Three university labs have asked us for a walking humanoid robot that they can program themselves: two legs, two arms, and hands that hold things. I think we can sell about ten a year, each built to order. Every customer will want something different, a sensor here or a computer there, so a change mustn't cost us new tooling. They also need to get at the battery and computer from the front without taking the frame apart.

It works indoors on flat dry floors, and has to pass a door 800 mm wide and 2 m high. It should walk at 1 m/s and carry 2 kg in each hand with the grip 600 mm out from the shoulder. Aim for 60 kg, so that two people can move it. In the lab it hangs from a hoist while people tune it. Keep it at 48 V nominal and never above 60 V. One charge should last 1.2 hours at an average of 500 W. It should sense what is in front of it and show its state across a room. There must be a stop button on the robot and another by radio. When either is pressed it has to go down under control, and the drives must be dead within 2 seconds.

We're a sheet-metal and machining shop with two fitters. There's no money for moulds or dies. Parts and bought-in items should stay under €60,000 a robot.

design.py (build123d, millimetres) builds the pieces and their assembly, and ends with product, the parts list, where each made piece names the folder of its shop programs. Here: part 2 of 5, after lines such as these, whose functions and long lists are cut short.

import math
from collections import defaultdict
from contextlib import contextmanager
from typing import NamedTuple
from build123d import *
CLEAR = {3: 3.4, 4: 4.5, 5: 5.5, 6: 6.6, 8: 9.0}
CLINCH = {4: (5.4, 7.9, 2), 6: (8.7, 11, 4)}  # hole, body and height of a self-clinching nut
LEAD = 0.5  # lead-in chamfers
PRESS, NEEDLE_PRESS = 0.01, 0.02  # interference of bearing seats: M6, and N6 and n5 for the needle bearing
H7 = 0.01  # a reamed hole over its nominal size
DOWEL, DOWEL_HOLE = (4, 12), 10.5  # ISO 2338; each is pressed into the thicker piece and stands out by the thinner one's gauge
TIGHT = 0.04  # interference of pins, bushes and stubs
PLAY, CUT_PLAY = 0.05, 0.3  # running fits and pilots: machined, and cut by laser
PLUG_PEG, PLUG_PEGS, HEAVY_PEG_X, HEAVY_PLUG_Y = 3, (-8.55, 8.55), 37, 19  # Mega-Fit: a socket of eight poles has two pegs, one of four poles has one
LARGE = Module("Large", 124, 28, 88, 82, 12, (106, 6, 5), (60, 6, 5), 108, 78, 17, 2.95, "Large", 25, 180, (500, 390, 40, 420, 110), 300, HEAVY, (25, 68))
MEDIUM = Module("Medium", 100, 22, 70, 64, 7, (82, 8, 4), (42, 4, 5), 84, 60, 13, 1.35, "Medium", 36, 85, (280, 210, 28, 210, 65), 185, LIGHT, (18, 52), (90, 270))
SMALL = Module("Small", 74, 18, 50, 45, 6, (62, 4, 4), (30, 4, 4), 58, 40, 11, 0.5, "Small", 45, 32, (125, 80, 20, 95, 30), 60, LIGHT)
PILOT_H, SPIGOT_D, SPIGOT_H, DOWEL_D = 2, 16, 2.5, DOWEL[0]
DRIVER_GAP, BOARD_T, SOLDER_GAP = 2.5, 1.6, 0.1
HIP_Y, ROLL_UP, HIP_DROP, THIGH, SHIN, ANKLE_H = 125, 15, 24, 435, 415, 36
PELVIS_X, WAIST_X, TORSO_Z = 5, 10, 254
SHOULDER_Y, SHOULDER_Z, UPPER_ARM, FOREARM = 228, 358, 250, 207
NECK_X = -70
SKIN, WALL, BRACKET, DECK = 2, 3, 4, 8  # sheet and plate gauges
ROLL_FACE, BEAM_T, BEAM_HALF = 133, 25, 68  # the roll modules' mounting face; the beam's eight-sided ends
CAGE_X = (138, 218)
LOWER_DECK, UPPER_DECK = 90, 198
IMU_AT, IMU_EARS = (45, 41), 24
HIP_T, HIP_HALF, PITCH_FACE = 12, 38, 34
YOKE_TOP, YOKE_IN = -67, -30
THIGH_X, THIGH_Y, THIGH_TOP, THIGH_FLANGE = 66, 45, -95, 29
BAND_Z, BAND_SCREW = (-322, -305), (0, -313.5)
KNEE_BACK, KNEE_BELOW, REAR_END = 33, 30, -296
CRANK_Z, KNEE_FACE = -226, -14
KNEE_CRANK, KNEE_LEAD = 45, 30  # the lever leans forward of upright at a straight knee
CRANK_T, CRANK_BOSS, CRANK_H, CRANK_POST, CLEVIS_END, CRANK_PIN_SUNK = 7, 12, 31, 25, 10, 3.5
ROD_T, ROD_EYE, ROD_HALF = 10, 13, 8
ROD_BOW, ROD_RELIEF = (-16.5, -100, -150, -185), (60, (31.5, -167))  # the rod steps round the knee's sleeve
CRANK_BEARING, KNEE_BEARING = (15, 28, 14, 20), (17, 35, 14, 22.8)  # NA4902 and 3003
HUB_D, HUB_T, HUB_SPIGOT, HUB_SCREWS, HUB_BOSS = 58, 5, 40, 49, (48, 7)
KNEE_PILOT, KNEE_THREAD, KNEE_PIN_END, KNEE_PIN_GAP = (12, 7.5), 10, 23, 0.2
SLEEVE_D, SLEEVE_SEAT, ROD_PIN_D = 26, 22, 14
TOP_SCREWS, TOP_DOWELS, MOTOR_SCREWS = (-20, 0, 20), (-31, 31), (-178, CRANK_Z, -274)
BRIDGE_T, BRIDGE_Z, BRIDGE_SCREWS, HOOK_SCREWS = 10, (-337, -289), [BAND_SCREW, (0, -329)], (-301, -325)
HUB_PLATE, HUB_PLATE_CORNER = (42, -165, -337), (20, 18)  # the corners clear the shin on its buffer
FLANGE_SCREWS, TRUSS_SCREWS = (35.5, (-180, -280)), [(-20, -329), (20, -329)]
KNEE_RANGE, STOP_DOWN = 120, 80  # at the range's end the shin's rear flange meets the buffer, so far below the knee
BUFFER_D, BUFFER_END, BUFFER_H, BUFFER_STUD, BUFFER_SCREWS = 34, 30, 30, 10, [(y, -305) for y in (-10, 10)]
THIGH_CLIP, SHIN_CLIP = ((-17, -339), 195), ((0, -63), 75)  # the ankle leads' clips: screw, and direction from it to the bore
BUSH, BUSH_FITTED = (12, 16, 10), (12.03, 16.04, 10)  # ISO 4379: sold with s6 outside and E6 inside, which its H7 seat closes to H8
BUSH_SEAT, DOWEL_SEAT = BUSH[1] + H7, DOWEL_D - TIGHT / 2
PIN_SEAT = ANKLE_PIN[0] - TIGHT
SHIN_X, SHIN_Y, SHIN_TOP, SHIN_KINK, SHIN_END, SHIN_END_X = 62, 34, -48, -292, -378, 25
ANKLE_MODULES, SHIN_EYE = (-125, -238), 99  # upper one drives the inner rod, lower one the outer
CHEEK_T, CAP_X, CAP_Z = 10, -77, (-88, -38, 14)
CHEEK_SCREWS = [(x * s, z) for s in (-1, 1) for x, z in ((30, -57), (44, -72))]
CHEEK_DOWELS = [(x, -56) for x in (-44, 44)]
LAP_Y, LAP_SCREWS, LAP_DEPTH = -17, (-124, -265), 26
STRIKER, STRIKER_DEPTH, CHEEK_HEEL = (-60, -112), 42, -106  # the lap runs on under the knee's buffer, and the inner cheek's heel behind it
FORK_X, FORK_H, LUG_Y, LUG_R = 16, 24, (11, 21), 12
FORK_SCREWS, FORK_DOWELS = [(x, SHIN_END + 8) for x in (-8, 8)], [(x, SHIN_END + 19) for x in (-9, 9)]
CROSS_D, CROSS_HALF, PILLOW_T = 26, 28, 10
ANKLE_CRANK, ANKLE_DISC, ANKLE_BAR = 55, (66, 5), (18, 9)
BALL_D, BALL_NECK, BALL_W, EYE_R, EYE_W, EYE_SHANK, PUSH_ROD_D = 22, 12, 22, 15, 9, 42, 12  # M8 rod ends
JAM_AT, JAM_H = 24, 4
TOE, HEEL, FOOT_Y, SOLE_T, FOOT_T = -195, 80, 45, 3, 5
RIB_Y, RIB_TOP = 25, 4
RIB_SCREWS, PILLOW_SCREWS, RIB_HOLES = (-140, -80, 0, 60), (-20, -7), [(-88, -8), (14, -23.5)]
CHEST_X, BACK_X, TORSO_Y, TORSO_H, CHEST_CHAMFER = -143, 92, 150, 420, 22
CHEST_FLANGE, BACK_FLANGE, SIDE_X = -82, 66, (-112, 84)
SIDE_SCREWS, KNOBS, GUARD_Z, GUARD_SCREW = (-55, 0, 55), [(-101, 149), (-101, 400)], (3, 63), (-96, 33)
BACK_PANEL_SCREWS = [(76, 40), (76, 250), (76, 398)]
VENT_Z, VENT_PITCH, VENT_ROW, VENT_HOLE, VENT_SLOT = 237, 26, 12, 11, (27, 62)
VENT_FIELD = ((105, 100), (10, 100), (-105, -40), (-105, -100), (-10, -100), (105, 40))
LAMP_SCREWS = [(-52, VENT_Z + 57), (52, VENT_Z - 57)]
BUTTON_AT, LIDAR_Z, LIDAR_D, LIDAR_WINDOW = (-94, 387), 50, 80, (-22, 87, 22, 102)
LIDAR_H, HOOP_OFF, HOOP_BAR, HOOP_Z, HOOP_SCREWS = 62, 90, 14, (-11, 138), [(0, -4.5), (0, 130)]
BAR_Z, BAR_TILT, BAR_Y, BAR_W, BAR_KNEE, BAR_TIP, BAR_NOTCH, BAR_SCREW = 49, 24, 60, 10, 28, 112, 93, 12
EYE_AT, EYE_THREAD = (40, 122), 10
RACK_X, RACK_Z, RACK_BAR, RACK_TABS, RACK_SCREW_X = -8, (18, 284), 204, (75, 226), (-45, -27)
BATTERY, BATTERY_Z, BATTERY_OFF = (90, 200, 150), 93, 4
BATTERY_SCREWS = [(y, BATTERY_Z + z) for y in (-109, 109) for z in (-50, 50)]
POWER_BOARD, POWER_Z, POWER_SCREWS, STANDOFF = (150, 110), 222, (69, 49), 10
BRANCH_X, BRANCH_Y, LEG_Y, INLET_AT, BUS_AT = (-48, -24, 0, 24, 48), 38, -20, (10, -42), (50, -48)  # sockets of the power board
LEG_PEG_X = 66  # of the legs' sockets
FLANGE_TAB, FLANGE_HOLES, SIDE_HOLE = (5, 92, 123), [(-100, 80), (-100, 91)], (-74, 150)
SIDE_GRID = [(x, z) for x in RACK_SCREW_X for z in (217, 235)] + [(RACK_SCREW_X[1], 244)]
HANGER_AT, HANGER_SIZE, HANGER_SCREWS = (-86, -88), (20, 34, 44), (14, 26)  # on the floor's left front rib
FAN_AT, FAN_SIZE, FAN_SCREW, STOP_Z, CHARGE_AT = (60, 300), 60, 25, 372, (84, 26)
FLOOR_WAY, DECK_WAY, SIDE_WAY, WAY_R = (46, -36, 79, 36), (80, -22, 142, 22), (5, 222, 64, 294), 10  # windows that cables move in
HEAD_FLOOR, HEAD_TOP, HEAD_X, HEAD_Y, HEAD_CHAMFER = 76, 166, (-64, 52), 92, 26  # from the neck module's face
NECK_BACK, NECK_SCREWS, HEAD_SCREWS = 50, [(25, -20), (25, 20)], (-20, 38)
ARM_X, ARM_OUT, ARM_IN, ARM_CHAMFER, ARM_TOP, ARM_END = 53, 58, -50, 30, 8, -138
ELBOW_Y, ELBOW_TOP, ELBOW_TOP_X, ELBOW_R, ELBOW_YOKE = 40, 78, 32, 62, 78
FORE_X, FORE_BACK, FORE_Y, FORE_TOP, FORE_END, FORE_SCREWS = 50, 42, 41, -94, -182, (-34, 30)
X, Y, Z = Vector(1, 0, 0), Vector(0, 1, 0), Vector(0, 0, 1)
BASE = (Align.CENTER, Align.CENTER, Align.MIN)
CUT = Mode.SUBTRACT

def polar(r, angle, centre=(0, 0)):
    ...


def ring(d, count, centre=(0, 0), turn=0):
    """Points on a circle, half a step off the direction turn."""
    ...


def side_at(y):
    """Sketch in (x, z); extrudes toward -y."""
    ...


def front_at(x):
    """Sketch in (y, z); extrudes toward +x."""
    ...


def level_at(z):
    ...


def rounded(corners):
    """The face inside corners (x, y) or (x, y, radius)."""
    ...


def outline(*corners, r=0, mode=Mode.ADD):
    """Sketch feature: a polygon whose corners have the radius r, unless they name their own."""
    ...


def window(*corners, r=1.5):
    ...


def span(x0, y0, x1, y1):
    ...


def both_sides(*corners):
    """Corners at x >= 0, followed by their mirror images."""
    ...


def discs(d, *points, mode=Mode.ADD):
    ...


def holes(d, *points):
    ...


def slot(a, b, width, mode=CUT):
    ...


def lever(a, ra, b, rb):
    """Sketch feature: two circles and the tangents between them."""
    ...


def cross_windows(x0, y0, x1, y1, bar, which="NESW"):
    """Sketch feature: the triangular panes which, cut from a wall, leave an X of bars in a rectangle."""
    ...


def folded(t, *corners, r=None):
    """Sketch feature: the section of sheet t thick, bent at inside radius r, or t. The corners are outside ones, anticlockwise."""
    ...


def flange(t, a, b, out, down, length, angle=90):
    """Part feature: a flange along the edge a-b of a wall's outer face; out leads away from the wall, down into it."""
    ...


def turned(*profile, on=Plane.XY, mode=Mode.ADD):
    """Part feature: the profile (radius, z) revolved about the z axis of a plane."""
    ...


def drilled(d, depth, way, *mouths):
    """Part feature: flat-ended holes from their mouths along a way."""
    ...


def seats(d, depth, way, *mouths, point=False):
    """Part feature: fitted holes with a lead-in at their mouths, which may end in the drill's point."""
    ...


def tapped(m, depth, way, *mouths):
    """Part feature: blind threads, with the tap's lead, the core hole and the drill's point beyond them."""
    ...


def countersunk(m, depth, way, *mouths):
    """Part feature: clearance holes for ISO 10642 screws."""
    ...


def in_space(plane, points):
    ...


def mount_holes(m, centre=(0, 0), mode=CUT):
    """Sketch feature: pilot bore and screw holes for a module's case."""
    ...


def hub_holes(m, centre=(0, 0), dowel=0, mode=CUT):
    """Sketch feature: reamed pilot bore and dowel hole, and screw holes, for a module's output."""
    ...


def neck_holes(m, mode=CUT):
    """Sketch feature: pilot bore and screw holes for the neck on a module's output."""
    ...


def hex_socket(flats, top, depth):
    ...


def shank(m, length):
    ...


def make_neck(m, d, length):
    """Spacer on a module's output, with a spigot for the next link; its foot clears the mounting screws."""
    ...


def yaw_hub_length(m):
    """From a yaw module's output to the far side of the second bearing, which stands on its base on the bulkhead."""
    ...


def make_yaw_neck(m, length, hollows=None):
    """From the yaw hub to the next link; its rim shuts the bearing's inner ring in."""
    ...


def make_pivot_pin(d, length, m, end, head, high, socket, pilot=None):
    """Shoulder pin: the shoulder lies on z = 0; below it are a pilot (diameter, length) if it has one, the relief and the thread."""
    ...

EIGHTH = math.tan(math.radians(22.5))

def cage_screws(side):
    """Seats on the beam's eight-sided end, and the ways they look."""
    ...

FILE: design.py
def make_hip_cage():
    """Five facets round a roll module, about its axis."""
    h, length = BEAM_HALF + SKIN, CAGE_X[1] - CAGE_X[0]
    f = h * EIGHTH
    with BuildPart() as cage:
        with BuildSketch(front_at(CAGE_X[0])):
            folded(SKIN, (-f + 6, -h), (f, -h), (h, -f), (h, f), (f, h), (-f + 6, h))
        extrude(amount=length)
        for angle in (-90, -45, 0, 45, 90):
            way = Vector(0, *polar(1, angle))
            with BuildSketch(Plane(way * h, x_dir=X, z_dir=way)):
                with Locations((CAGE_X[0] + 25, 0), (CAGE_X[0] + 58, 0)):
                    RectangleRounded(26, 28, 2)
            extrude(amount=-SKIN, mode=CUT)
        for seat, way in cage_screws(1):
            drilled(CLEAR[4], SKIN, way, seat - Vector(0, HIP_Y, ROLL_UP))
    return cage.part


def make_cable_guard(way, t):
    """Lines a window in a plate t thick, and lies with its flange on z = 0."""
    size, wall = (way[2] - way[0] - 2 * CUT_PLAY, way[3] - way[1] - 2 * CUT_PLAY), 2
    with BuildPart() as guard:
        with BuildSketch():
            RectangleRounded(*size, WAY_R)
        extrude(amount=-t - wall)
        with BuildSketch():
            RectangleRounded(size[0] + 2 * wall, size[1] + 2 * wall, WAY_R + wall)
        extrude(amount=wall)
        with BuildSketch():
            RectangleRounded(size[0] - 2 * wall, size[1] - 2 * wall, WAY_R - wall)
        extrude(amount=t + wall, both=True, mode=CUT)
        ends = guard.faces().sort_by(Axis.Z)
        fillet([edge for end in (ends[0], ends[-1]) for edge in end.inner_wires()[0].edges()], 1.2)
    return guard.part


def make_eared_box(size, ears, ear_t=3):
    """A bought unit on z = 0, with a flange that has holes at the ears."""
    reach = max(abs(x) for x, _ in ears) + 6
    with BuildPart() as unit:
        with BuildSketch():
            RectangleRounded(size[0], size[1], 3)
        extrude(amount=size[2])
        with BuildSketch():
            RectangleRounded(2 * reach, min(size[1] - 8, 2 * max(abs(y) for _, y in ears) + 16), 3)
            holes(CLEAR[4], *ears)
        extrude(amount=ear_t)
    return unit.part


# ================================================================ hip
HIP_FLANGE = ROLL_FACE - LARGE.out_z - HIP_T
PITCH_OUT = PITCH_FACE + LARGE.out_z
YAW_FACE = THIGH_TOP - DECK
HIP_NECK = YOKE_TOP - HIP_T - YAW_FACE - MEDIUM.out_z  # with its yaw hub


def make_hip_neck():
    return make_yaw_neck(MEDIUM, HIP_NECK - yaw_hub_length(MEDIUM))


def make_hip_bracket():
    """From the roll output forward to the pitch module; its origin lies on the roll axis."""
    outer, centre = PITCH_FACE + DECK, (0, -HIP_DROP)
    with BuildPart() as bracket:
        with BuildSketch(side_at(outer)) as arm:
            discs(LARGE.d, centre)
            outline(*span(0, -HIP_HALF, HIP_FLANGE + HIP_T, HIP_HALF))
            fillet([v for v in arm.vertices() if 0 < v.X < HIP_FLANGE and abs(abs(v.Y) - HIP_HALF) < 1e-3], 12)
            mount_holes(LARGE, centre)
        extrude(amount=HIP_T - 1)
        drilled(LARGE.d + 0.6, HIP_T, -Y, (0, PITCH_FACE, -HIP_DROP))
        with BuildSketch(front_at(HIP_FLANGE)):
            outline(*span(-HIP_HALF, -HIP_HALF, outer, HIP_HALF))
            hub_holes(LARGE, dowel=180)
        extrude(amount=HIP_T)
    return bracket.part


def make_hip_yoke():
    """From the pitch output down to the thigh's neck."""
    outer, low = PITCH_OUT + HIP_T, YOKE_TOP - HIP_T
    with BuildPart() as yoke:
        with BuildSketch(side_at(outer)):
            discs(2 * HIP_HALF, (0, 0))
            outline(*span(-HIP_HALF, low, HIP_HALF, 0))
            hub_holes(LARGE, dowel=90)
        extrude(amount=HIP_T)
        with BuildSketch(level_at(low)):
            outline(*span(-HIP_HALF, YOKE_IN, HIP_HALF, outer))
            neck_holes(MEDIUM)
        extrude(amount=HIP_T)
    return yoke.part


# ================================================================ thigh
THIGH_IN = THIGH_Y - WALL
MOTOR_PLATE_Y = KNEE_FACE + DECK / 2
CRANK_FACE = KNEE_FACE + LARGE.out_z
KNEE_ROD = THIGH + CRANK_Z
ROD_Y = CRANK_FACE + CRANK_BOSS + 0.5
KNEE_LEVER = polar(KNEE_CRANK, 90 + KNEE_LEAD)
CRANK_PIN = CRANK_H - CRANK_BOSS + CRANK_PIN_SUNK
STUB_SEAT = (THIGH_IN - DECK - CRANK_FACE, THIGH_IN + HUB_BOSS[1] - CRANK_FACE)
BUFFER_FOOT = polar(STOP_DOWN, KNEE_RANGE - 90, polar(SHIN_X + WALL + BUFFER_H, KNEE_RANGE, (0, -THIGH)))


def thigh_wall_holes(x):
    """Part feature: screw and dowel holes, and the knee module's notch, in the front or the rear wall."""
    way, reach = -X if x > 0 else X, LARGE.d / 2 + 1
    drilled(CLEAR[5], WALL, way, *((x, y, THIGH_TOP - DECK / 2) for y in TOP_SCREWS))
    drilled(DOWEL_D + PLAY, WALL, way, *((x, y, THIGH_TOP - DECK / 2) for y in TOP_DOWELS))
    drilled(CLEAR[4], WALL, way, *((x, MOTOR_PLATE_Y, z) for z in MOTOR_SCREWS))
    with BuildSketch(Plane.YZ) as notch:
        outline(*span(-THIGH_Y - 2 * WALL, CRANK_Z - reach, 3 * WALL - THIGH_Y, CRANK_Z + reach), r=WALL - LEAD)
    extrude(notch.sketch, amount=x, mode=CUT)


def make_thigh_frame():
    """Front channel of the thigh, which widens into the knee's truss sides."""
    low, knee, top = -THIGH - KNEE_BELOW, (0, -THIGH), THIGH_TOP + 2
    with BuildPart() as frame:
        with BuildSketch(level_at(low)):
            folded(WALL, (-THIGH_FLANGE, THIGH_Y), (-THIGH_X, THIGH_Y), (-THIGH_X, -THIGH_Y), (-THIGH_FLANGE, -THIGH_Y))
        extrude(amount=top - low)
        with BuildSketch(side_at(THIGH_Y), side_at(-THIGH_IN)):
            outline((-50, low), (KNEE_BACK, low, KNEE_BELOW - 1), (KNEE_BACK, BAND_Z[1], 3), (-50, BAND_Z[1]))
        extrude(amount=WALL)
        with BuildSketch(side_at(THIGH_Y)):
            outline((-36, -341), (24, -341, 4), (-6, -383), r=2)
            outline((-43, -354), (-17, -391), (-43, -424), r=2)
            outline((25, -361), (25, -408), (5, -390), r=2)
            outline((-47, -456), (-30, -456), (-38, -439), r=2)
            discs(HUB_SPIGOT + CUT_PLAY, knee)
            discs(3, *ring(HUB_SCREWS, 4, knee))
            discs(CLEAR[5], *BRIDGE_SCREWS)
        extrude(amount=2 * THIGH_Y, mode=CUT)
        with BuildSketch(side_at(THIGH_Y)):
            for a, b in ((-112, -163), (-176, -290)):
                slot((-48, a), (-48, b), 7, mode=Mode.ADD)
            discs(CLEAR[4], *((-FLANGE_SCREWS[0], z) for z in FLANGE_SCREWS[1]), *TRUSS_SCREWS)
        extrude(amount=WALL, mode=CUT)
        with BuildSketch(side_at(-THIGH_IN)):
            slot((-48, -112), (-48, -148), 7, mode=Mode.ADD)
        extrude(amount=WALL, mode=CUT)
        with BuildSketch(front_at(-THIGH_X)):
            cross_windows(-29, low + 12, 29, -335, 11)
            for y in (-22, 22):
                for a, b in ((-116, -160), (-178, -285)):
                    slot((y, a), (y, b), 9, mode=Mode.ADD)
        extrude(amount=WALL, mode=CUT)
        thigh_wall_holes(-THIGH_X)
    return frame.part


def make_thigh_rear():
    top = THIGH_TOP + 2
    with BuildPart() as rear:
        with BuildSketch(level_at(REAR_END)):
            folded(WALL, (THIGH_FLANGE, -THIGH_Y), (THIGH_X, -THIGH_Y), (THIGH_X, THIGH_Y), (THIGH_FLANGE, THIGH_Y))
        extrude(amount=top - REAR_END)
        with BuildSketch(side_at(THIGH_Y)):
            outline((KNEE_BACK + 1, REAR_END), (KNEE_BACK + 1, BAND_Z[0], 1), (THIGH_X - 3 * WALL, REAR_END))
        extrude(amount=WALL)
        thigh_wall_holes(THIGH_X)
        with BuildSketch(side_at(3 * WALL - THIGH_Y)):
            outline(*span(0, REAR_END, THIGH_X, CRANK_Z))
        extrude(amount=3 * WALL, mode=CUT)
        drilled(CLEAR[4], WALL, -Y, *((FLANGE_SCREWS[0], THIGH_Y, z) for z in FLANGE_SCREWS[1]))
        with BuildSketch(front_at(THIGH_X - WALL)):
            outline(*span(-26, -160, 26, -116), r=6)
            outline(*span(0, -274, 26, -175), r=6)
            outline(*span(-THIGH_Y, REAR_END - 6, SHIN_Y, REAR_END + 6), r=WALL)
        extrude(amount=WALL, mode=CUT)
    return rear.part


def make_thigh_band():
    x, y = THIGH_X + SKIN, THIGH_Y + SKIN
    with BuildPart() as band:
        with BuildSketch(level_at(BAND_Z[0])):
            folded(SKIN, (-40, y), (-x, y), (-x, -y), (-40, -y))
        extrude(amount=BAND_Z[1] - BAND_Z[0])
        with BuildSketch(side_at(y), side_at(-THIGH_Y)):
            slot((-44, BAND_SCREW[1]), BAND_SCREW, 8, mode=Mode.ADD)
            discs(BAND_Z[1] - BAND_Z[0], BAND_SCREW)
            holes(CLEAR[5], BAND_SCREW)
        extrude(amount=SKIN)
    return band.part


def make_thigh_top():
    """Bulkhead that carries the hip yaw module; four dowels take the hip's moments into the walls."""
    x, y = THIGH_X - WALL, THIGH_IN - 0.5
    with BuildPart() as top:
        with BuildSketch(level_at(YAW_FACE)):
            outline(*both_sides((16, -48, 6), (THIGH_FLANGE - 3, -y, 0), (x, -y, 4), (x, y, 4), (THIGH_FLANGE - 3, y, 0), (16, 48, 6)))
            mount_holes(MEDIUM)
        extrude(amount=DECK)
        for s in (-1, 1):
            tapped(5, 10, -X * s, *((s * x, across, THIGH_TOP - DECK / 2) for across in TOP_SCREWS))
            seats(DOWEL_SEAT, DOWEL_HOLE, -X * s, *((s * x, across, THIGH_TOP - DECK / 2) for across in TOP_DOWELS), point=True)
    return top.part


def make_knee_motor_plate():
    """Its lower end hooks round the bridge."""
    x, top, (low, high), half = THIGH_X - WALL, CRANK_Z + 61, BRIDGE_Z, BRIDGE_T / 2
    with BuildPart() as plate:
        with BuildSketch(side_at(DECK / 2)):
            outline((-x, top, 3), (-x, high, 3), (-40, high, 10), (-22, low - 10, 4), (-2, low - 10, 4), (half, low - 5, 2), (half, low - 0.2), (-half, low - 0.2), (-half, high), (x, high, 3), (x, top, 3))
            mount_holes(LARGE, (0, CRANK_Z))
            holes(4, THIGH_CLIP[0])
        extrude(amount=DECK)
        for s in (-1, 1):
            tapped(4, 8, -X * s, *((s * x, 0, z) for z in MOTOR_SCREWS))
        tapped(4, 8, -X, *((-half, 0, z) for z in HOOK_SCREWS))
    return plate.part


def make_thigh_bridge():
    """Crosses the thigh under the knee module: the inner truss bears under its nose, and it passes that load to motor plate and hub plate."""
    (low, high), out, ledge = BRIDGE_Z, THIGH_IN - DECK, BAND_Z[1]
    with BuildPart() as bridge:
        with BuildSketch(front_at(-BRIDGE_T / 2)):
            outline((-THIGH_Y, ledge), (-THIGH_IN, ledge), (-THIGH_IN, low, 1), (out, low, 1), (out, ledge, 1), (0, high, 10), (-THIGH_Y, high, 4))
            holes(CLEAR[4], *((MOTOR_PLATE_Y, z) for z in HOOK_SCREWS), *((MOTOR_PLATE_Y + y, z) for y, z in BUFFER_SCREWS))
        extrude(amount=BRIDGE_T)
        for y, way in ((-THIGH_IN, Y), (out, -Y)):
            tapped(5, 16, way, *in_space(side_at(y), BRIDGE_SCREWS))
    return bridge.part


def buffer_place(y=0):
    """On its seat, looking at the shin."""
    (x, z), (u, w) = BUFFER_FOOT, polar(1, KNEE_RANGE + 180)
    return Plane((x, y, z), x_dir=Y, z_dir=(u, 0, w))


def make_buffer_seat():
    """A wedge that bears on the bridge's back and under the motor plate, and leaves room for a screw's head."""
    front, top, face = BRIDGE_T / 2, BRIDGE_Z[1], buffer_place()
    low, high = (polar(s * (BUFFER_END / 2 + 1), KNEE_RANGE - 90, BUFFER_FOOT) for s in (-1, 1))
    with BuildPart() as seat:
        with BuildSketch(side_at(BUFFER_END / 2)):
            outline((front, top), (front, low[1]), low, high, (high[0], top))
        extrude(amount=BUFFER_END)
        tapped(6, BUFFER_STUD + 1, -face.z_dir, face.origin)
        tapped(4, 7, X, *in_space(front_at(front), BUFFER_SCREWS))
        drilled(8.5, 2.5, X, (front, 0, HOOK_SCREWS[0]))
    return seat.part


def make_knee_buffer():
    """A hollow barrel on z = 0, with its screw."""
    end = BUFFER_END / 2
    with BuildPart() as buffer:
        turned(*shank(6, BUFFER_STUD), (3, 0), (end, 0), (BUFFER_D / 2 + 0.5, BUFFER_H / 2, 40), (end, BUFFER_H), (end - 6, BUFFER_H), (end - 6, 8), (0, 8))
        hex_socket(5, 8, 4)
    return buffer.part


def hub_plate_screws():
    return [(s * FLANGE_SCREWS[0], z) for s in (-1, 1) for z in FLANGE_SCREWS[1]] + TRUSS_SCREWS


def make_knee_hub_plate():
    """Closes the thigh's outer side, and carries the crank's outboard bearing in a boss."""
    (half, top, low), (inward, up) = HUB_PLATE, HUB_PLATE_CORNER
    with BuildPart() as plate:
        with BuildSketch(side_at(THIGH_IN)):
            outline(*both_sides((half - inward, low), (half, low + up), (half, top)), r=4)
            for s in (-1, 1):
                window((s * 7, top + 4), (s * 21, top + 4), (s * 21, -205), (s * 7, -198), r=3.5)
                window((s * 8, -259), (s * 23, -250), (s * 23, -300), (s * 8, -300), r=3.5)
            holes(4, *hub_plate_screws())
            holes(CLEAR[5], *BRIDGE_SCREWS)
        extrude(amount=DECK)
        with BuildSketch(side_at(THIGH_IN)):
            discs(HUB_BOSS[0], (0, CRANK_Z))
        extrude(amount=-HUB_BOSS[1])
        drilled(CRANK_BEARING[1] - 3, DECK + HUB_BOSS[1], Y, (0, THIGH_IN - DECK, CRANK_Z))
        seats(CRANK_BEARING[1] - NEEDLE_PRESS, CRANK_BEARING[2], Y, (0, THIGH_IN - DECK, CRANK_Z))
    return plate.part


def make_knee_crank():
    """On z = 0, with a clevis for the rod toward -x."""
    pin = (-KNEE_CRANK, 0)
    with BuildPart() as crank:
        with BuildSketch():
            lever((0, 0), HIP_HALF, pin, ROD_EYE)
        extrude(amount=CRANK_T)
        with BuildSketch() as boss:
            slot((0, 0), pin, 19, mode=Mode.ADD)
            discs(2 * ROD_EYE - 2, pin)
            discs(CRANK_POST, (0, 0))
            fillet([v for v in boss.vertices() if 1 - KNEE_CRANK < v.X < 0 and abs(v.Y) > 9], 7)
        extrude(amount=CRANK_H)
        with BuildSketch(level_at(CRANK_BOSS)):
            outline(*span(-KNEE_CRANK - ROD_EYE, -ROD_EYE, -CLEVIS_END, ROD_EYE))
        extrude(amount=ROD_T + 1, mode=CUT)
        seats(SPIGOT_D + PLAY, CRANK_H, -Z, (0, 0, CRANK_H))
        seats(BUSH[0] + H7, CRANK_PIN, -Z, (*pin, CRANK_H))
        drilled(8, CRANK_BOSS, Z, pin)
        drilled(DOWEL_D + PLAY, CRANK_T, Z, (LARGE.hub[0] / 2, 0))
        drilled(CLEAR[5], CRANK_T, Z, *ring(*LARGE.hub[:2]))
    return crank.part


def make_crank_pin():
    """Bears in both prongs of the crank, and is screwed into the lower one."""
    return make_pivot_pin(BUSH[0], CRANK_PIN + 0.1, 8, CRANK_H - CRANK_PIN - 0.2, 16, 3.5, 5)


def make_crank_stub(grinding=0):
    """Pressed into the knee crank; its ground seat reaches the outboard bearing, whose outer ring its collar shuts in with a little play."""
    plug, seat, low = (SPIGOT_D + PLAY + TIGHT) / 2, (CRANK_BEARING[0] + NEEDLE_PRESS) / 2, CRANK_T
    collar, (shoulder, end) = CRANK_POST / 2, STUB_SEAT
    with BuildPart() as stub:
        turned((0, low), (plug - LEAD, low), (plug, low + LEAD), (plug, CRANK_H), (collar, CRANK_H), (collar, shoulder - LEAD), (9.25, shoulder - LEAD), (9.25, shoulder),
               (seat + grinding, shoulder), (seat + grinding, end - LEAD - grinding), (seat - LEAD, end), (0, end))
    return stub.part


def make_knee_rod():
    """It stays clear of the knee's sleeve until the buffer is pressed flat."""
    (out, start, upper, lower), (d, centre) = ROD_BOW, ROD_RELIEF
    with BuildPart() as rod:
        with BuildSketch(side_at(ROD_T / 2)) as flat:
            outline((ROD_HALF, -KNEE_ROD), (ROD_HALF, 0), (-ROD_HALF, 0), (-ROD_HALF, start, 100), (out, upper, 100), (out, lower, 60), polar(ROD_EYE, 190, (0, -KNEE_ROD)))
            discs(2 * ROD_EYE, (0, 0), (0, -KNEE_ROD))
            fillet([v for v in flat.vertices() if abs(abs(v.X) - ROD_HALF) < 1e-3 and not ROD_EYE - KNEE_ROD < v.Y < -ROD_EYE], 20)
            holes(d, centre)
        extrude(amount=ROD_T)
        seats(BUSH_SEAT, ROD_T, -Y, *((0, ROD_T / 2, z) for z in (0, -KNEE_ROD)))
    return rod.part


def make_knee_pin():
    """Its head clamps the bearing's inner ring against the sleeve."""
    return make_pivot_pin(KNEE_BEARING[0], KNEE_BEARING[2] - KNEE_PIN_GAP, KNEE_THREAD, KNEE_PIN_END, 22, 3, 8, KNEE_PILOT)


def make_knee_sleeve():
    """The knee's axle through both cheeks, along z; a knee pin screws into each end."""
    r, seat, bore, depth = SLEEVE_D / 2, (SLEEVE_SEAT - PLAY / 2) / 2, KNEE_PILOT[0] + PLAY / 2, KNEE_PILOT[1] + LEAD
    half = [(r, CHEEK_IN), (seat, CHEEK_IN), (seat, SLEEVE_END - LEAD), (seat - LEAD, SLEEVE_END), (0, SLEEVE_END)]
    with BuildPart() as sleeve:
        turned(*half, *((a, -b) for a, b in reversed(half)))
        for s in (-1, 1):
            seats(bore, depth, -Z * s, (0, 0, s * SLEEVE_END))
            tapped(KNEE_THREAD, KNEE_PIN_END + 2, -Z * s, (0, 0, s * SLEEVE_END))
    return sleeve.part


def make_knee_rod_pin():
    """Through both cheeks, along z, and captive between them; the rod rides between its shoulder and the outer one."""
    r, body, eye = (BUSH[0] - PLAY / 2) / 2, ROD_PIN_D / 2, ROD_Y - 0.5
    with BuildPart() as pin:
        turned((0, -SHIN_IN), (r - LEAD, -SHIN_IN), (r, LEAD - SHIN_IN), (r, -CHEEK_IN), (body, -CHEEK_IN), (body, eye), (r, eye), (r, SHIN_IN - LEAD), (r - LEAD, SHIN_IN), (0, SHIN_IN))
    return pin.part


def make_knee_hub():
    """The wall's outer face is z = 0."""
    seat, spigot, floor = (KNEE_BEARING[1] - PRESS) / 2, HUB_SPIGOT / 2, HUB_T - 2 - KNEE_BEARING[2]
    with BuildPart() as hub:
        turned((seat - 2, floor - 2), (spigot - LEAD, floor - 2), (spigot, floor - 2 + LEAD), (spigot, 0), (HUB_D / 2, 0), (HUB_D / 2, HUB_T - LEAD), (HUB_D / 2 - LEAD, HUB_T),
               (seat + LEAD, HUB_T), (seat, HUB_T - LEAD), (seat, floor), (seat - 2, floor))
        countersunk(3, HUB_T, -Z, *in_space(level_at(HUB_T), ring(HUB_SCREWS, 4)))
    return hub.part


# ================================================================ shin
SHIN_IN = SHIN_Y - WALL
CHEEK_IN, SLEEVE_END = SHIN_IN - CHEEK_T, THIGH_Y + HUB_T - 2 - KNEE_BEARING[2]
CRANK_OUT = SHIN_IN + MEDIUM.out_z
ROD_TOP_Y, ROD_FOOT_Y = CRANK_OUT + ANKLE_BAR[1] + BALL_W / 2, RIB_Y + DECK + BALL_W / 2


def make_knee_cheek(inner=False):
    """The two carry the knee's sleeve and the rod's pin between them; dowels pass the knee's torque to the shells. The inner one's heel takes the buffer's push."""
    back = SHIN_X - WALL - CUT_PLAY
    rear = [(36, -80, 20), (back - 8, CHEEK_HEEL, 3), (back, CHEEK_HEEL, 3), (back, -51, 8)] if inner else [(36, -80, 5), (53, -80, 5), (53, -44, 8)]
    with BuildPart() as cheek:
        with BuildSketch(side_at(CHEEK_T / 2)):
            outline((-53, -80, 5), (-36, -80, 5), (-20, -68, 30), (20, -68, 30), *rear, (20, 0), (-36, 0), (-53, -44, 8))
            lever((0, 0), 26, KNEE_LEVER, ROD_EYE)
            outline((-36, 0), (0, 0), KNEE_LEVER, polar(ROD_EYE, 180, KNEE_LEVER))
            window((-18, -58), (18, -58), (22, -45), (36, -42), (12, -18), (-28, -18), (-40, -42), (-22, -45), r=3.5)
            holes(SLEEVE_SEAT + H7, (0, 0))
            holes(BUSH[0] + H7, KNEE_LEVER)
            holes(DOWEL_SEAT, *CHEEK_DOWELS)
            holes(5, *CHEEK_SCREWS)
            if inner:
                holes(4, SHIN_CLIP[0])
        extrude(amount=CHEEK_T)
    return cheek.part

def make_shin_shell(wider, depth, mount, eye):
    """One side of the shin, on +y, with flanges along its front and rear edges."""
    x = SHIN_X + wider - 2 * WALL
    top, kink, end = Vector(x, SHIN_Y, SHIN_TOP), Vector(x, SHIN_Y, SHIN_KINK), Vector(SHIN_END_X + wider - 2 * WALL, SHIN_Y, SHIN_END)
    slant = (end - kink).normalized()
    out = Vector(-slant.Z, 0, slant.X)
    upper_end, lower_start, lower_end = kink + Z * 2.5, kink + slant * 2.5, end - slant * 2
    edge = [top, upper_end, upper_end - X * WALL, lower_start - out * WALL, lower_start, lower_end, lower_end - out * WALL, Vector(lower_end.X - WALL - 0.5, SHIN_Y, SHIN_END)]
    with BuildPart() as shell:
        with BuildSketch(side_at(SHIN_Y)):
            outline(*both_sides(*((p.X, p.Z) for p in edge)))
            mount_holes(MEDIUM, (0, mount))
            holes(SHIN_EYE, (0, eye))
            for s in (-1, 1):
                window((s * 4, -304), (s * 28, -304), (s * 22, -321), (s * 4, -321))
                window((s * 4, -327), (s * 19, -327), (s * 11, -351), (s * 4, -351))
            holes(CLEAR[5], *CHEEK_SCREWS, *FORK_SCREWS)
            holes(DOWEL_D + PLAY, *CHEEK_DOWELS, *FORK_DOWELS)
        extrude(amount=WALL)
        for s in (-1, 1):
            def sided(p):
                return Vector(s * p.X, p.Y, p.Z)
            flange(WALL, sided(top), sided(upper_end), X * s, -Y, depth[0])
            flange(WALL, sided(lower_start), sided(lower_end), sided(out), -Y, depth[1])
        if wider:
            with BuildSketch(front_at(SHIN_X), front_at(-SHIN_X - WALL)):
                outline(*span(SHIN_Y - STRIKER_DEPTH, STRIKER[1], SHIN_Y - LAP_DEPTH / 2, STRIKER[0]), r=6)
            extrude(amount=WALL)
        lap_y, hole = (-LAP_Y, CLEAR[4]) if wider else (LAP_Y, CLINCH[4][0])
        drilled(hole, 2 * (SHIN_X + wider), X, *((-SHIN_X - wider, lap_y, z) for z in LAP_SCREWS))
    return shell.part


def make_shin_outer_shell():
    return make_shin_shell(0, (2 * SHIN_Y - 2 * WALL - 0.5, 40), *ANKLE_MODULES[::-1])


def make_shin_inner_shell():
    """Its flanges lap over those of the outer shell."""
    return make_shin_shell(WALL, (LAP_DEPTH, LAP_DEPTH), *ANKLE_MODULES)


def make_knee_cap():
    """Stands up from the shin in front of the thigh's lower edge."""
    y, (low, shoulder, top) = SHIN_Y + WALL, CAP_Z
    screws = CHEEK_SCREWS[:2]
    with BuildPart() as cap:
        with BuildSketch(level_at(low)):
            folded(WALL, (CAP_X + 16, y), (CAP_X, y), (CAP_X, -y), (CAP_X + 16, -y))
        extrude(amount=shoulder - low)
        with BuildSketch(front_at(CAP_X)):
            outline(*both_sides((y - 2 * WALL - 1, shoulder), (y - 2 * WALL - 1, top, 6)))
        extrude(amount=WALL)
        with BuildSketch(side_at(y), side_at(-SHIN_Y)):
            outline((CAP_X + 16, low), (-46, low + 4, 5), (-19, -58, 6), (-26, -46, 6), (CAP_X + 16, shoulder))
            holes(CLEAR[5], *screws)
        extrude(amount=WALL)
    return cap.part


def make_ankle_fork():
    top = SHIN_END + FORK_H
    with BuildPart() as fork:
        with BuildSketch(side_at(SHIN_IN)):
            outline(*both_sides((FORK_X, SHIN_END), (FORK_X, top, 2)))
        extrude(amount=2 * SHIN_IN)
        with BuildSketch(side_at(LUG_Y[1]), side_at(-LUG_Y[0])):
            outline(*both_sides((FORK_X, SHIN_END + 3), (FORK_X, SHIN_END), polar(LUG_R, -7, (0, -SHIN))))
            discs(2 * LUG_R, (0, -SHIN))
        extrude(amount=LUG_Y[1] - LUG_Y[0])
        for s in (-1, 1):
            seats(BUSH_SEAT, LUG_Y[1] - LUG_Y[0], -Y * s, (0, s * LUG_Y[1], -SHIN))
            seats(DOWEL_SEAT, DOWEL_HOLE, -Y * s, *in_space(side_at(s * SHIN_IN), FORK_DOWELS), point=True)
            tapped(5, 10, -Y * s, *in_space(side_at(s * SHIN_IN), FORK_SCREWS))
    return fork.part


def make_ankle_cross():
    """Roll journals along x, and the bore for the pitch pin."""
    r, journal, end = CROSS_D / 2, (BUSH[0] - PLAY) / 2, CROSS_HALF + PILLOW_T
    half = [(r, CROSS_HALF - 8), (r - 4, CROSS_HALF), (journal, CROSS_HALF), (journal, end - LEAD), (journal - LEAD, end), (0, end)]
    with BuildPart() as cross:
        turned(*half, *((a, -b) for a, b in reversed(half)), on=Plane.YZ)
        with BuildSketch(Plane.YZ):
            with Locations((LUG_Y[0] - 0.2 + r, 0), (-LUG_Y[0] + 0.2 - r, 0)):
                Rectangle(CROSS_D, CROSS_D)
        extrude(amount=end, both=True, mode=CUT)
        seats(PIN_SEAT, CROSS_D, -Y, (0, LUG_Y[0] - 0.2, 0))
    return cross.part


def make_ankle_crank():
    """On z = 0, with its pin toward -x."""
    pin = (-ANKLE_CRANK, 0)
    with BuildPart() as crank:
        with BuildSketch() as disc:
            discs(ANKLE_DISC[0], (0, 0))
            slot((0, 0), pin, ANKLE_BAR[0], mode=Mode.ADD)
            fillet([v for v in disc.vertices() if -ANKLE_CRANK + 1 < v.X < 0], 8)
        extrude(amount=ANKLE_DISC[1])
        with BuildSketch():
            slot((ANKLE_DISC[0] / 2 - ANKLE_BAR[0] / 2 - 1, 0), pin, ANKLE_BAR[0], mode=Mode.ADD)
        extrude(amount=ANKLE_BAR[1])
        with BuildSketch():
            discs(ANKLE_BAR[0] - 7, (0, 0))
            discs(DOWEL_D + PLAY, (MEDIUM.hub[0] / 2, 0))
            discs(CLEAR[5], *ring(*MEDIUM.hub[:2]))
            discs(8, pin)
        extrude(amount=ANKLE_BAR[1], mode=CUT)
        drilled(SPIGOT_D + PLAY, SPIGOT_H + 0.5, Z, (0, 0))
    return crank.part


def make_rod_end():
    """The bolt lies along y, the shank points to +z."""
    with BuildPart() as eye:
        Cylinder(EYE_R, EYE_W, rotation=(90, 0, 0))
        with Locations((0, 0, EYE_R - 2)):
            Cylinder(4, EYE_SHANK - EYE_R + 2, align=BASE)
        Sphere(BALL_D / 2 + 0.05, rotation=(90, 0, 0), mode=CUT)
    return eye.part


def make_rod_end_ball():
    with BuildPart() as ball:
        Sphere(BALL_D / 2)
        Cylinder(BALL_NECK / 2, BALL_W)
        Cylinder(4.03, BALL_W, mode=CUT)
    return ball.part


def rod_span(z):
    """From ball to ball, for the module at height z."""
    return math.hypot(SHIN + z, ROD_TOP_Y - ROD_FOOT_Y)


def make_push_rod(z):
    """Both ends have right-hand threads, and the length is set by half turns."""
    start, end, r = JAM_AT + JAM_H, rod_span(z) - JAM_AT - JAM_H, PUSH_ROD_D / 2
    with BuildPart() as rod:
        turned((0, start), (r - LEAD, start), (r, start + LEAD), (r, end - LEAD), (r - LEAD, end), (0, end))
        tapped(8, 16, Z, (0, 0, start))
        tapped(8, 16, -Z, (0, 0, end))
    return rod.part


# ================================================================ foot
FOOT_TOP = SOLE_T + FOOT_T - ANKLE_H
PILLOW_X = CROSS_HALF + 0.2 + PILLOW_T / 2


def foot_outline():
    outline((TOE, -FOOT_Y + 10, 8), (TOE + 45, -FOOT_Y, 60), (HEEL, -FOOT_Y, 6), (HEEL, FOOT_Y, 6), (TOE + 45, FOOT_Y, 60), (TOE, FOOT_Y - 10, 8))


def rib_screws():
    return [(x, s * (RIB_Y + DECK / 2)) for x in RIB_SCREWS for s in (-1, 1)]


def make_sole():
    with BuildPart() as sole:
        with BuildSketch(level_at(-ANKLE_H)):
            foot_outline()
        extrude(amount=SOLE_T)
    return sole.part


def make_foot_plate():
    with BuildPart() as plate:
        with BuildSketch(level_at(FOOT_TOP)):
            foot_outline()
            for x0, x1 in ((-160, -105), (-95, -48), (-20, 20)):
                window(*span(x0, 6 - RIB_Y, x1, RIB_Y - 6), r=8)
        extrude(amount=-FOOT_T)
        countersunk(4, FOOT_T, Z, *in_space(level_at(FOOT_TOP - FOOT_T), rib_screws()))
    return plate.part


def make_foot_rib():
    pin = (-ANKLE_CRANK, 0)
    with BuildPart() as rib:
        with BuildSketch(side_at(DECK / 2)):
            outline((TOE + 10, FOOT_TOP), (HEEL - 6, FOOT_TOP), (HEEL - 6, RIB_TOP, 4), (pin[0] + 22, RIB_TOP, 10), (pin[0], 13, 12), (pin[0] - 22, RIB_TOP - 2, 10),
                    (TOE + 72, RIB_TOP - 4, 20), (TOE + 10, FOOT_TOP + 3))
            slot((-16, -12), (16, -12), 14)
            holes(8.1, pin)
            holes(CLEAR[3], *RIB_HOLES)
            holes(CLEAR[4], *((s * PILLOW_X, z) for s in (-1, 1) for z in PILLOW_SCREWS))
        extrude(amount=DECK)
        tapped(4, 8, Z, *((x, 0, FOOT_TOP) for x in RIB_SCREWS))
    return rib.part


def make_pillow_block():
    with BuildPart() as block:
        with BuildSketch(front_at(-PILLOW_T / 2)):
            outline(*both_sides((RIB_Y, FOOT_TOP), (RIB_Y, 0, 3), (0, 15, 13)))
        extrude(amount=PILLOW_T)
        seats(BUSH_SEAT, PILLOW_T, -X, (PILLOW_T / 2, 0, 0))
        for s in (-1, 1):
            tapped(4, 9, -Y * s, *((0, s * RIB_Y, z) for z in PILLOW_SCREWS))
    return block.part


def make_rod_spacer():
    """Between the ribs; both rod bolts screw into it."""
    with BuildPart() as spacer:
        turned((4, -RIB_Y), (8 - LEAD, -RIB_Y), (8, LEAD - RIB_Y), (8, RIB_Y - LEAD), (8 - LEAD, RIB_Y), (4, RIB_Y))
        drilled(8, 2 * RIB_Y, Z, (0, 0, -RIB_Y))
    return spacer.part


# ================================================================ torso
SIDE_OUT = TORSO_Y - SKIN
SIDE_IN = SIDE_OUT - BRACKET
TOP_DECK = TORSO_H - DECK
WAIST_NECK = TORSO_Z - UPPER_DECK - LARGE.out_z
RACK_BACK = RACK_X + BRACKET
BAR_PLANE = Plane((CHEST_X, 0, BAR_Z), x_dir=-X.rotate(Axis.Y, -BAR_TILT), z_dir=Z.rotate(Axis.Y, -BAR_TILT))
# bought units on the rack: size, ears and place (y, z)
COMPUTER = (120, 100, 55), [(-67, 0), (67, 0)], (0, 228)
CONTACTOR = (46, 50, 58), [(-30, 0), (30, 0)], (-52, 120)
CONVERTER = (62, 56, 26), [(-38, 0), (38, 0)], (50, 120)
MAIN_FUSE = (50, 22, 24), [(-32, 0), (32, 0)], (-52, 62)
# bought units inside the back panel: size and place (y, z)
SAFETY_RELAY, STOP_RECEIVER, CHOPPER, ANTENNA_D = ((70, 44, 26), (-64, 380)), ((70, 44, 26), (64, 380)), ((50, 80, 26), (-108, 222)), 8
HANGER_PLANE = Plane((*HANGER_AT, 0), x_dir=(1, 1.06, 0), z_dir=Z)
IMU = (34, 24, 12), [(-IMU_EARS, 0), (IMU_EARS, 0)]


def ear_points(unit):
    return [(unit[2][0] + y, unit[2][1] + z) for y, z in unit[1]]


def insert_points(size, centre=(0, 0)):
    return [(centre[0] + s * (size[0] / 2 - 8), centre[1]) for s in (-1, 1)]


def hanger_screws():
    return [tuple(p)[:2] for p in in_space(HANGER_PLANE, [(x, 0) for x in HANGER_SCREWS])]


def power_screws():
    return [(a * POWER_SCREWS[0], b * POWER_SCREWS[1]) for a in (-1, 1) for b in (-1, 1)] + [(0, RACK_BAR - POWER_Z)]


def leg_pegs():
    return [(s * LEG_PEG_X, LEG_Y + y) for s in (-1, 1) for y in PLUG_PEGS]


def on_power_board(x, y):
    """The mouth of a socket."""
    return RACK_X + STANDOFF + BOARD_T + 8, x, POWER_Z + y


def torso_deck_outline():
    front, back = CHEST_X + SKIN + 0.5, BACK_X - SKIN - 0.5
    half = [(front, TORSO_Y - CHEST_CHAMFER - 2), (front + CHEST_CHAMFER - 3, SIDE_IN), (back, SIDE_IN)]
    outline(*half, *((x, -y) for x, y in reversed(half)), r=4)


def torso_deck_threads(z):
    for s in (-1, 1):
        tapped(4, 7, -Y * s, *((x, s * SIDE_IN, z) for x in SIDE_SCREWS))


def make_waist_neck():
    """Lightened between its screws, but for the dowel's place."""
    with BuildPart() as neck:
        add(make_neck(LARGE, 72, WAIST_NECK))
        drilled(9, WAIST_NECK, Z, *ring(*LARGE.hub[:2], turn=30)[:-1])
    return neck.part


def make_torso_floor():
    with BuildPart() as deck:
        with BuildSketch():
            torso_deck_outline()
            neck_holes(LARGE)
            for s in (-1, 1):
                window((-130, s * 6), (-50, s * 6), (-40, s * 30), (-130, s * 118), r=8)
                window((-122, s * 131), (-26, s * 42), (-7, s * 47), (-7, s * 131), r=5)
                window((7, s * 131), (7, s * 47), (79, s * 47), (79, s * 131), r=8)
            window(*span(*FLOOR_WAY), r=WAY_R)
            holes(4, *hanger_screws())
        extrude(amount=DECK)
        torso_deck_threads(DECK / 2)
    return deck.part


def make_floor_hanger():
    """A small forked bracket under the torso's floor."""
    wide, foot, drop = HANGER_SIZE
    with BuildPart() as hanger:
        with BuildSketch(side_at(wide / 2)):
            folded(SKIN, (foot, 0), (0, 0), (0, -drop))
        extrude(amount=wide)
        with BuildSketch(Plane.YZ):
            slot((0, -drop / 2 - 3), (0, -drop), 8, mode=Mode.ADD)
        extrude(amount=SKIN, mode=CUT)
        drilled(CLEAR[4], SKIN, -Z, *((x, 0, 0) for x in HANGER_SCREWS))
    return hanger.part


def make_torso_roof():
    with BuildPart() as deck:
        with BuildSketch(level_at(TOP_DECK)):
            torso_deck_outline()
            hub_holes(SMALL, (NECK_X, 0))
            for s in (-1, 1):
                window(*span(-130, s * 24, -22, s * 131), r=14)
                holes(EYE_THREAD, (EYE_AT[0], s * EYE_AT[1]))
            window(*span(-130, -14, -98, 14), r=8)
            window(*span(-8, -102, 79, 102), r=12)
        extrude(amount=DECK)
        torso_deck_threads(TOP_DECK + DECK / 2)
    return deck.part


def side_screws():
    return [(x, z) for x in SIDE_SCREWS for z in (DECK / 2, TOP_DECK + DECK / 2)]


def rack_screws():
    return [(x, z) for x in RACK_SCREW_X for z in RACK_TABS[1:]] + [(RACK_SCREW_X[0], RACK_TABS[0])]


def make_torso_side():
    with BuildPart() as side:
        with BuildSketch(side_at(BRACKET / 2)):
            outline(*span(SIDE_X[0], -2, SIDE_X[1], TORSO_H + 2), r=6)
            mount_holes(MEDIUM, (0, SHOULDER_Z))
            for z in (173, 204):
                slot((-44, z), (44, z), 11)
            slot((-45, 250), (-45, 270), 12)
            for way in ((5, 24, 64, 154), SIDE_WAY, (-106, 52, -84, 134), (-106, 164, -84, 384)):
                window(*span(*way), r=WAY_R)
            holes(CLEAR[4], *side_screws(), *rack_screws(), SIDE_HOLE)
            holes(4, *KNOBS, GUARD_SCREW, *BACK_PANEL_SCREWS)
            holes(CLEAR[3], *SIDE_GRID)
        extrude(amount=BRACKET)
    return side.part


def vent_holes():
    """The staggered perforation round the slanted opening."""
    field, reach = rounded(VENT_FIELD), VENT_SLOT[0]
    opening = Edge.make_line((-reach, -reach), (reach, reach))
    grid = [(VENT_PITCH * (i + j % 2 / 2), VENT_ROW * j) for i in range(-5, 5) for j in range(-8, 9)]
    return [(y, VENT_Z + z) for y, z in grid if field.is_inside((y, z, 0)) and opening.distance_to((y, z, 0)) > VENT_SLOT[1] / 2 + VENT_HOLE / 2 + 3]


def chest_corners(off=0):
    """The chest's outside, or a line that far beyond it, on the right."""
    return (CHEST_X + CHEST_CHAMFER - off * EIGHTH, TORSO_Y + off), (CHEST_X - off, TORSO_Y - CHEST_CHAMFER + off * EIGHTH)


def lidar_screws():
    return ring(LIDAR_D - 20, 3, (0, LIDAR_Z), 30)


def bar_screws():
    return [(s * (BAR_Y - BAR_W / 2), BAR_Z + BAR_SCREW) for s in (-1, 1)]


def make_chest_panel():
    right, top = [(CHEST_FLANGE, TORSO_Y), *chest_corners()], TORSO_H + 2
    with BuildPart() as panel:
        with BuildSketch():
            folded(SKIN, *right, *((x, -y) for x, y in reversed(right)))
        extrude(amount=top)
        with BuildSketch(front_at(CHEST_X)):
            outline(*both_sides((24, top - 5), (24, top + 20, 4)))
            outline(*both_sides((14, HOOP_Z[0], 4), (14, 5)))
        extrude(amount=SKIN)
        with BuildSketch(side_at(TORSO_Y), side_at(-SIDE_OUT)):
            outline(*span(CHEST_FLANGE - 5, FLANGE_TAB[1], CHEST_FLANGE + FLANGE_TAB[0], FLANGE_TAB[2]), r=1.5)
        extrude(amount=SKIN)
        with BuildSketch(front_at(CHEST_X)):
            for s in (-1, 1):
                outline((s * 24, top), (s * 24, top - 28, 3), (s * 58, top - 28, 3), (s * 76, top))
            slot((-VENT_SLOT[0], VENT_Z - VENT_SLOT[0]), (VENT_SLOT[0], VENT_Z + VENT_SLOT[0]), VENT_SLOT[1], mode=Mode.ADD)
            discs(VENT_HOLE, *vent_holes())
            discs(19 + CUT_PLAY, BUTTON_AT)
            discs(16, (0, LIDAR_Z))
            outline(*span(*LIDAR_WINDOW), r=6)
            discs(CLEAR[4], *LAMP_SCREWS, *lidar_screws(), *HOOP_SCREWS)
            discs(CLEAR[3], *bar_screws())
            for y, z in ((-76, 350), (76, 350), (-76, 128), (76, 128)):
                slot((y - 12, z), (y + 12, z), 3, mode=Mode.ADD)
        extrude(amount=SKIN, mode=CUT)
        drilled(CLEAR[4], 2 * TORSO_Y, -Y, *in_space(side_at(TORSO_Y), [*KNOBS, GUARD_SCREW]))
        drilled(CLEAR[3], 2 * TORSO_Y, -Y, *in_space(side_at(TORSO_Y), FLANGE_HOLES))
    return panel.part


def fan_screws(s):
    return [(s * FAN_AT[0] + k * FAN_SCREW, FAN_AT[1] + k * FAN_SCREW) for k in (-1, 1)]


def make_back_panel():
    """With fan grilles and holes for stop button, antenna and charge socket; it cools the brake chopper."""
    with BuildPart() as panel:
        with BuildSketch():
            folded(SKIN, (BACK_FLANGE, -TORSO_Y), (BACK_X, -TORSO_Y), (BACK_X, TORSO_Y), (BACK_FLANGE, TORSO_Y))
        extrude(amount=TORSO_H + 2)
        with BuildSketch(front_at(BACK_X - SKIN)):
            for s in (-1, 1):
                for z, half in ((-20, 12), (-10, 22), (0, 25), (10, 22), (20, 12)):
                    slot((s * FAN_AT[0] - half, FAN_AT[1] + z), (s * FAN_AT[0] + half, FAN_AT[1] + z), 7, mode=Mode.ADD)
                discs(CLEAR[4], *fan_screws(s))
            with Locations((0, 110)), GridLocations(130, 16, 2, 9):
                SlotOverall(110, 9)
            discs(22 + CUT_PLAY, (0, STOP_Z))
            discs(16 + CUT_PLAY, CHARGE_AT)
            discs(ANTENNA_D + 0.5, STOP_RECEIVER[1])
            discs(CLEAR[4], *(p for unit in (SAFETY_RELAY, STOP_RECEIVER, CHOPPER) for p in insert_points(*unit)))
        extrude(amount=SKIN, mode=CUT)
        drilled(CLEAR[4], 2 * TORSO_Y, -Y, *in_space(side_at(TORSO_Y), BACK_PANEL_SCREWS))
    return panel.part


def make_corner_guard():
    """About its own middle height, so that one piece serves both sides."""
    half = (GUARD_Z[1] - GUARD_Z[0]) / 2
    with BuildPart() as guard:
        with BuildSketch():
            outline((CHEST_FLANGE, TORSO_Y + WALL, 1), *((*p, 7) for p in chest_corners(WALL)), (CHEST_X - WALL, 120, 1), (CHEST_X, 120), *chest_corners()[::-1], (CHEST_FLANGE, TORSO_Y))
        extrude(amount=half, both=True)
        drilled(CLEAR[4], WALL, Y, (GUARD_SCREW[0], TORSO_Y, 0))
    return guard.part


def make_lidar_hoop():
    """Stands on edge in front of the lidar, with a notch for the bar."""
    back, front, (low, top), w = CHEST_X, CHEST_X - HOOP_OFF, HOOP_Z, HOOP_BAR
    with BuildPart() as hoop:
        with BuildSketch(side_at(DECK / 2)):
            outline((back, top), (front, top - 28, w), (front, low + 12, 2), (back - 32, low, 20), (back, low),
                    (back, low + w), (back - 31, low + w, 10), (front + 2 * w, low + 21, 8), (front + w, low + 35, 8), (front + w, top - 38, 6), (back, top - w))
        extrude(amount=DECK)
        with BuildSketch(BAR_PLANE.offset(-0.2)):
            outline(*span(BAR_NOTCH - 0.3, -DECK, BAR_TIP, DECK))
        extrude(amount=WALL + 0.4, mode=CUT)
        tapped(4, 9, -X, *in_space(front_at(back), HOOP_SCREWS))
    return hoop.part


def make_lidar_bar():
    """A vee round the lidar, with its tip along +x and two tabs for the chest."""
    inner, gap, facing = BAR_Y - BAR_W, DECK / 2 + 0.2, polar(1, BAR_TILT)
    x, z = polar(BAR_SCREW, 90 + BAR_TILT)
    with BuildPart() as bar:
        with BuildSketch(side_at(BAR_Y)):
            folded(WALL, polar(BAR_SCREW + 6, 90 + BAR_TILT), (0, 0), (BAR_TIP, 0))
        extrude(amount=2 * BAR_Y)
        with BuildSketch():
            half = [(BAR_KNEE, BAR_Y, 14), (-BAR_W, BAR_Y), (-BAR_W, inner), (BAR_KNEE, inner, 8), (BAR_NOTCH - 4, gap), (BAR_NOTCH, gap)]
            outline((BAR_TIP, 0, 8), *half, *((u, -y, *r) for u, y, *r in reversed(half)))
        extrude(amount=2 * BAR_SCREW, mode=Mode.INTERSECT)
        drilled(3, WALL, Vector(facing[0], 0, facing[1]), *((x, y, z) for y, _ in bar_screws()))
    return bar.part


def make_electronics_rack():
    """Spans the torso, with the battery and computer in front and the power parts behind."""
    flat = SIDE_IN - 2 * BRACKET
    with BuildPart() as rack:
        with BuildSketch(front_at(RACK_X)):
            outline(*span(-flat + BRACKET, RACK_Z[0], flat - BRACKET, RACK_Z[1]), r=5)
            for z in RACK_TABS:
                outline(*span(-flat, z - 14, flat, z + 14))
            for s in (-1, 1):
                window(*span(s * 86, 172, s * 122, 268), r=8)
            for way in ((-10, 30, 96, 82), (-96, 28, -20, 46), (-72, 94, -32, 146), (-14, 94, 4, 146)):
                window(*span(*way), r=8)
            for s in (-1, 1):
                window(*span(-54, RACK_BAR + s * 6, 54, RACK_BAR + s * 46), r=8)
            holes(CLINCH[4][0], *BATTERY_SCREWS)
            holes(4, *(p for unit in (COMPUTER, CONTACTOR, CONVERTER, MAIN_FUSE) for p in ear_points(unit)))
            holes(4.2, *((y, POWER_Z + z) for y, z in power_screws()))
        extrude(amount=BRACKET)
        for s in (-1, 1):
            for z in RACK_TABS:
                flange(BRACKET, (RACK_BACK, s * flat, z - 14), (RACK_BACK, s * flat, z + 14), Y * s, -X, 50)
        drilled(4, 2 * SIDE_IN, -Y, *in_space(side_at(SIDE_IN), rack_screws()))
    return rack.part


def make_battery():
    """Its feet hold the case clear of the screw tips in the rack."""
    with BuildPart() as battery:
        add(make_eared_box((*BATTERY[1:], BATTERY[0] + BATTERY_OFF), [(y, z - BATTERY_Z) for y, z in BATTERY_SCREWS]))
        Box(BATTERY[1] - 8, BATTERY[2], BATTERY_OFF, align=BASE, mode=CUT)
    return battery.part


def make_panel_unit(size, antenna=0):
    """A bought unit on z = 0, with two threaded inserts."""
    with BuildPart() as unit:
        with BuildSketch():
            RectangleRounded(size[0], size[1], 3)
        extrude(amount=size[2])
        drilled(4, 10, Z, *insert_points(size))
        if antenna:
            turned((0, 0), (0, -antenna), (ANTENNA_D / 2, -antenna, 3), (ANTENNA_D / 2, 0))
    return unit.part


def make_power_board():
    with BuildPart() as board:
        with BuildSketch():
            RectangleRounded(*POWER_BOARD, 3)
            holes(3.2, *power_screws())
            holes(PLUG_PEG, *leg_pegs())
        extrude(amount=BOARD_T)
    return board.part


def make_lamp():
    with BuildPart() as lamp:
        with BuildSketch():
            RectangleRounded(170, 170, 10)
        extrude(amount=12)
        drilled(4, 9, Z, *((y, z - VENT_Z) for y, z in LAMP_SCREWS))
    return lamp.part


def make_lidar():
    """The base lies on z = 0."""
    r = LIDAR_D / 2
    with BuildPart() as lidar:
        turned((0, 0), (r, 0), (r, LIDAR_H, r - 2), (0, LIDAR_H))
        drilled(4, 9, Z, *((y, z - LIDAR_Z) for y, z in lidar_screws()))
    return lidar.part


def make_panel_button(d, head, high, depth):
    """The panel's face is z = 0."""
    with BuildPart() as button:
        turned((0, -depth), (d / 2, -depth), (d / 2, 0), (d / 2 + 2, 0), (d / 2 + 2, high / 2), (head / 2, high / 2), (head / 2, high, high / 4), (0, high))
    return button.part


def make_knob():
    with BuildPart() as knob:
        turned(*shank(4, 8), (2, 0), (6, 0), (6, 3), (13, 4), (13, 12, 3), (4, 12), (4, 10), (0, 10))
    return knob.part


def make_lifting_eye():
    """DIN 580 M10."""
    with BuildPart() as eye:
        turned(*shank(EYE_THREAD, 17), (5, 0), (12.5, 0), (12.5, 5), (7, 10), (0, 10))
        with Locations((0, 0, 23)):
            Torus(17.5, 5, rotation=(90, 0, 0))
    return eye.part


def make_fan():
    with BuildPart() as fan:
        with BuildSketch():
            RectangleRounded(FAN_SIZE, FAN_SIZE, 4)
            holes(FAN_SIZE - 3, (0, 0))
            discs(26, (0, 0))
            with PolarLocations(0, 2):
                Rectangle(FAN_SIZE - 2, 3, rotation=20)
                Rectangle(3, FAN_SIZE - 2, rotation=20)
            holes(4, (-FAN_SCREW, -FAN_SCREW), (FAN_SCREW, FAN_SCREW))
        extrude(amount=15)
    return fan.part


# ================================================================ head, from the neck module's face
def make_neck_bracket():
    top = HEAD_FLOOR
    with BuildPart() as bracket:
        with BuildSketch(side_at(SMALL.d / 2)):
            folded(WALL, (0, -WALL), (NECK_BACK, -WALL), (NECK_BACK, top), (14, top))
        extrude(amount=SMALL.d)
        with Locations((0, 0, -WALL)):
            Cylinder(SMALL.d / 2, WALL, align=BASE)
        with BuildSketch():
            mount_holes(SMALL, mode=Mode.ADD)
        extrude(amount=-WALL, mode=CUT)
        with BuildSketch(front_at(NECK_BACK)):
            outline(*span(-12, 18, 12, top - 16), r=6)
        extrude(amount=-WALL, mode=CUT)
        drilled(3, WALL, -Z, *in_space(level_at(top), NECK_SCREWS))
    return bracket.part


def head_corners(off=0):
    (front, back), y, c = HEAD_X, HEAD_Y - off, HEAD_CHAMFER
    half = [(back, y), (front + c + off * EIGHTH, y), (front + off, HEAD_Y - c - off * EIGHTH)]
    return *half, *((x, -y) for x, y in reversed(half))


def make_head_floor():
    with BuildPart() as floor:
        with BuildSketch(level_at(HEAD_FLOOR)):
            outline(*head_corners(SKIN), r=4)
            window(*span(-52, -76, 14, 76), r=24)
            for s in (-1, 1):
                window(*span(22, s * 34, 44, s * 76), r=6)
            holes(CLEAR[3], *NECK_SCREWS)
        extrude(amount=DECK)
        for s in (-1, 1):
            tapped(4, 9, -Y * s, *((x, s * (HEAD_Y - SKIN), HEAD_FLOOR + DECK / 2) for x in HEAD_SCREWS))
    return floor.part


def make_head_frame():
    """Two rims, the corner posts between them, and the chin."""
    low, rim, front = HEAD_FLOOR - 2, 12, HEAD_Y - HEAD_CHAMFER
    with BuildPart() as frame:
        with BuildSketch(level_at(low)):
            folded(SKIN, *head_corners())
        extrude(amount=HEAD_TOP - low)
        with BuildSketch(front_at(HEAD_X[0])):
            outline(*span(-front + 8, low + rim, front - 8, HEAD_TOP - 7), r=4)
        extrude(amount=SKIN, mode=CUT)
        with BuildSketch(side_at(HEAD_Y)):
            outline(*span(HEAD_X[0] + HEAD_CHAMFER + 8, low + rim, HEAD_X[1] + 8, HEAD_TOP - 7), r=4)
            discs(CLEAR[4], *((x, HEAD_FLOOR + DECK / 2) for x in HEAD_SCREWS))
        extrude(amount=2 * HEAD_Y, mode=CUT)
        for middle, inward, half in (((HEAD_X[0], 0), X, 46), ((HEAD_X[0] + HEAD_CHAMFER + 34, HEAD_Y), -Y, 26), ((HEAD_X[0] + HEAD_CHAMFER + 34, -HEAD_Y), Y, 26)):
            edge = Plane((*middle, low), x_dir=inward.cross(-Z), z_dir=inward)
            with BuildSketch(edge):
                Rectangle(2 * half, 6)
            extrude(amount=SKIN)
            flange(SKIN, edge.origin - Z * 3 - edge.x_dir * half, edge.origin - Z * 3 + edge.x_dir * half, -Z, inward, 40 if half > 30 else 26, 28)
    return frame.part


# ================================================================ arm
SHOULDER_BASE = SIDE_IN + MEDIUM.out_z - SHOULDER_Y
ROLL_OUT = ARM_X - WALL + MEDIUM.out_z
ELBOW_OUT = ELBOW_Y - WALL + MEDIUM.out_z
WRIST_OUT = FORE_Y - WALL + SMALL.out_z
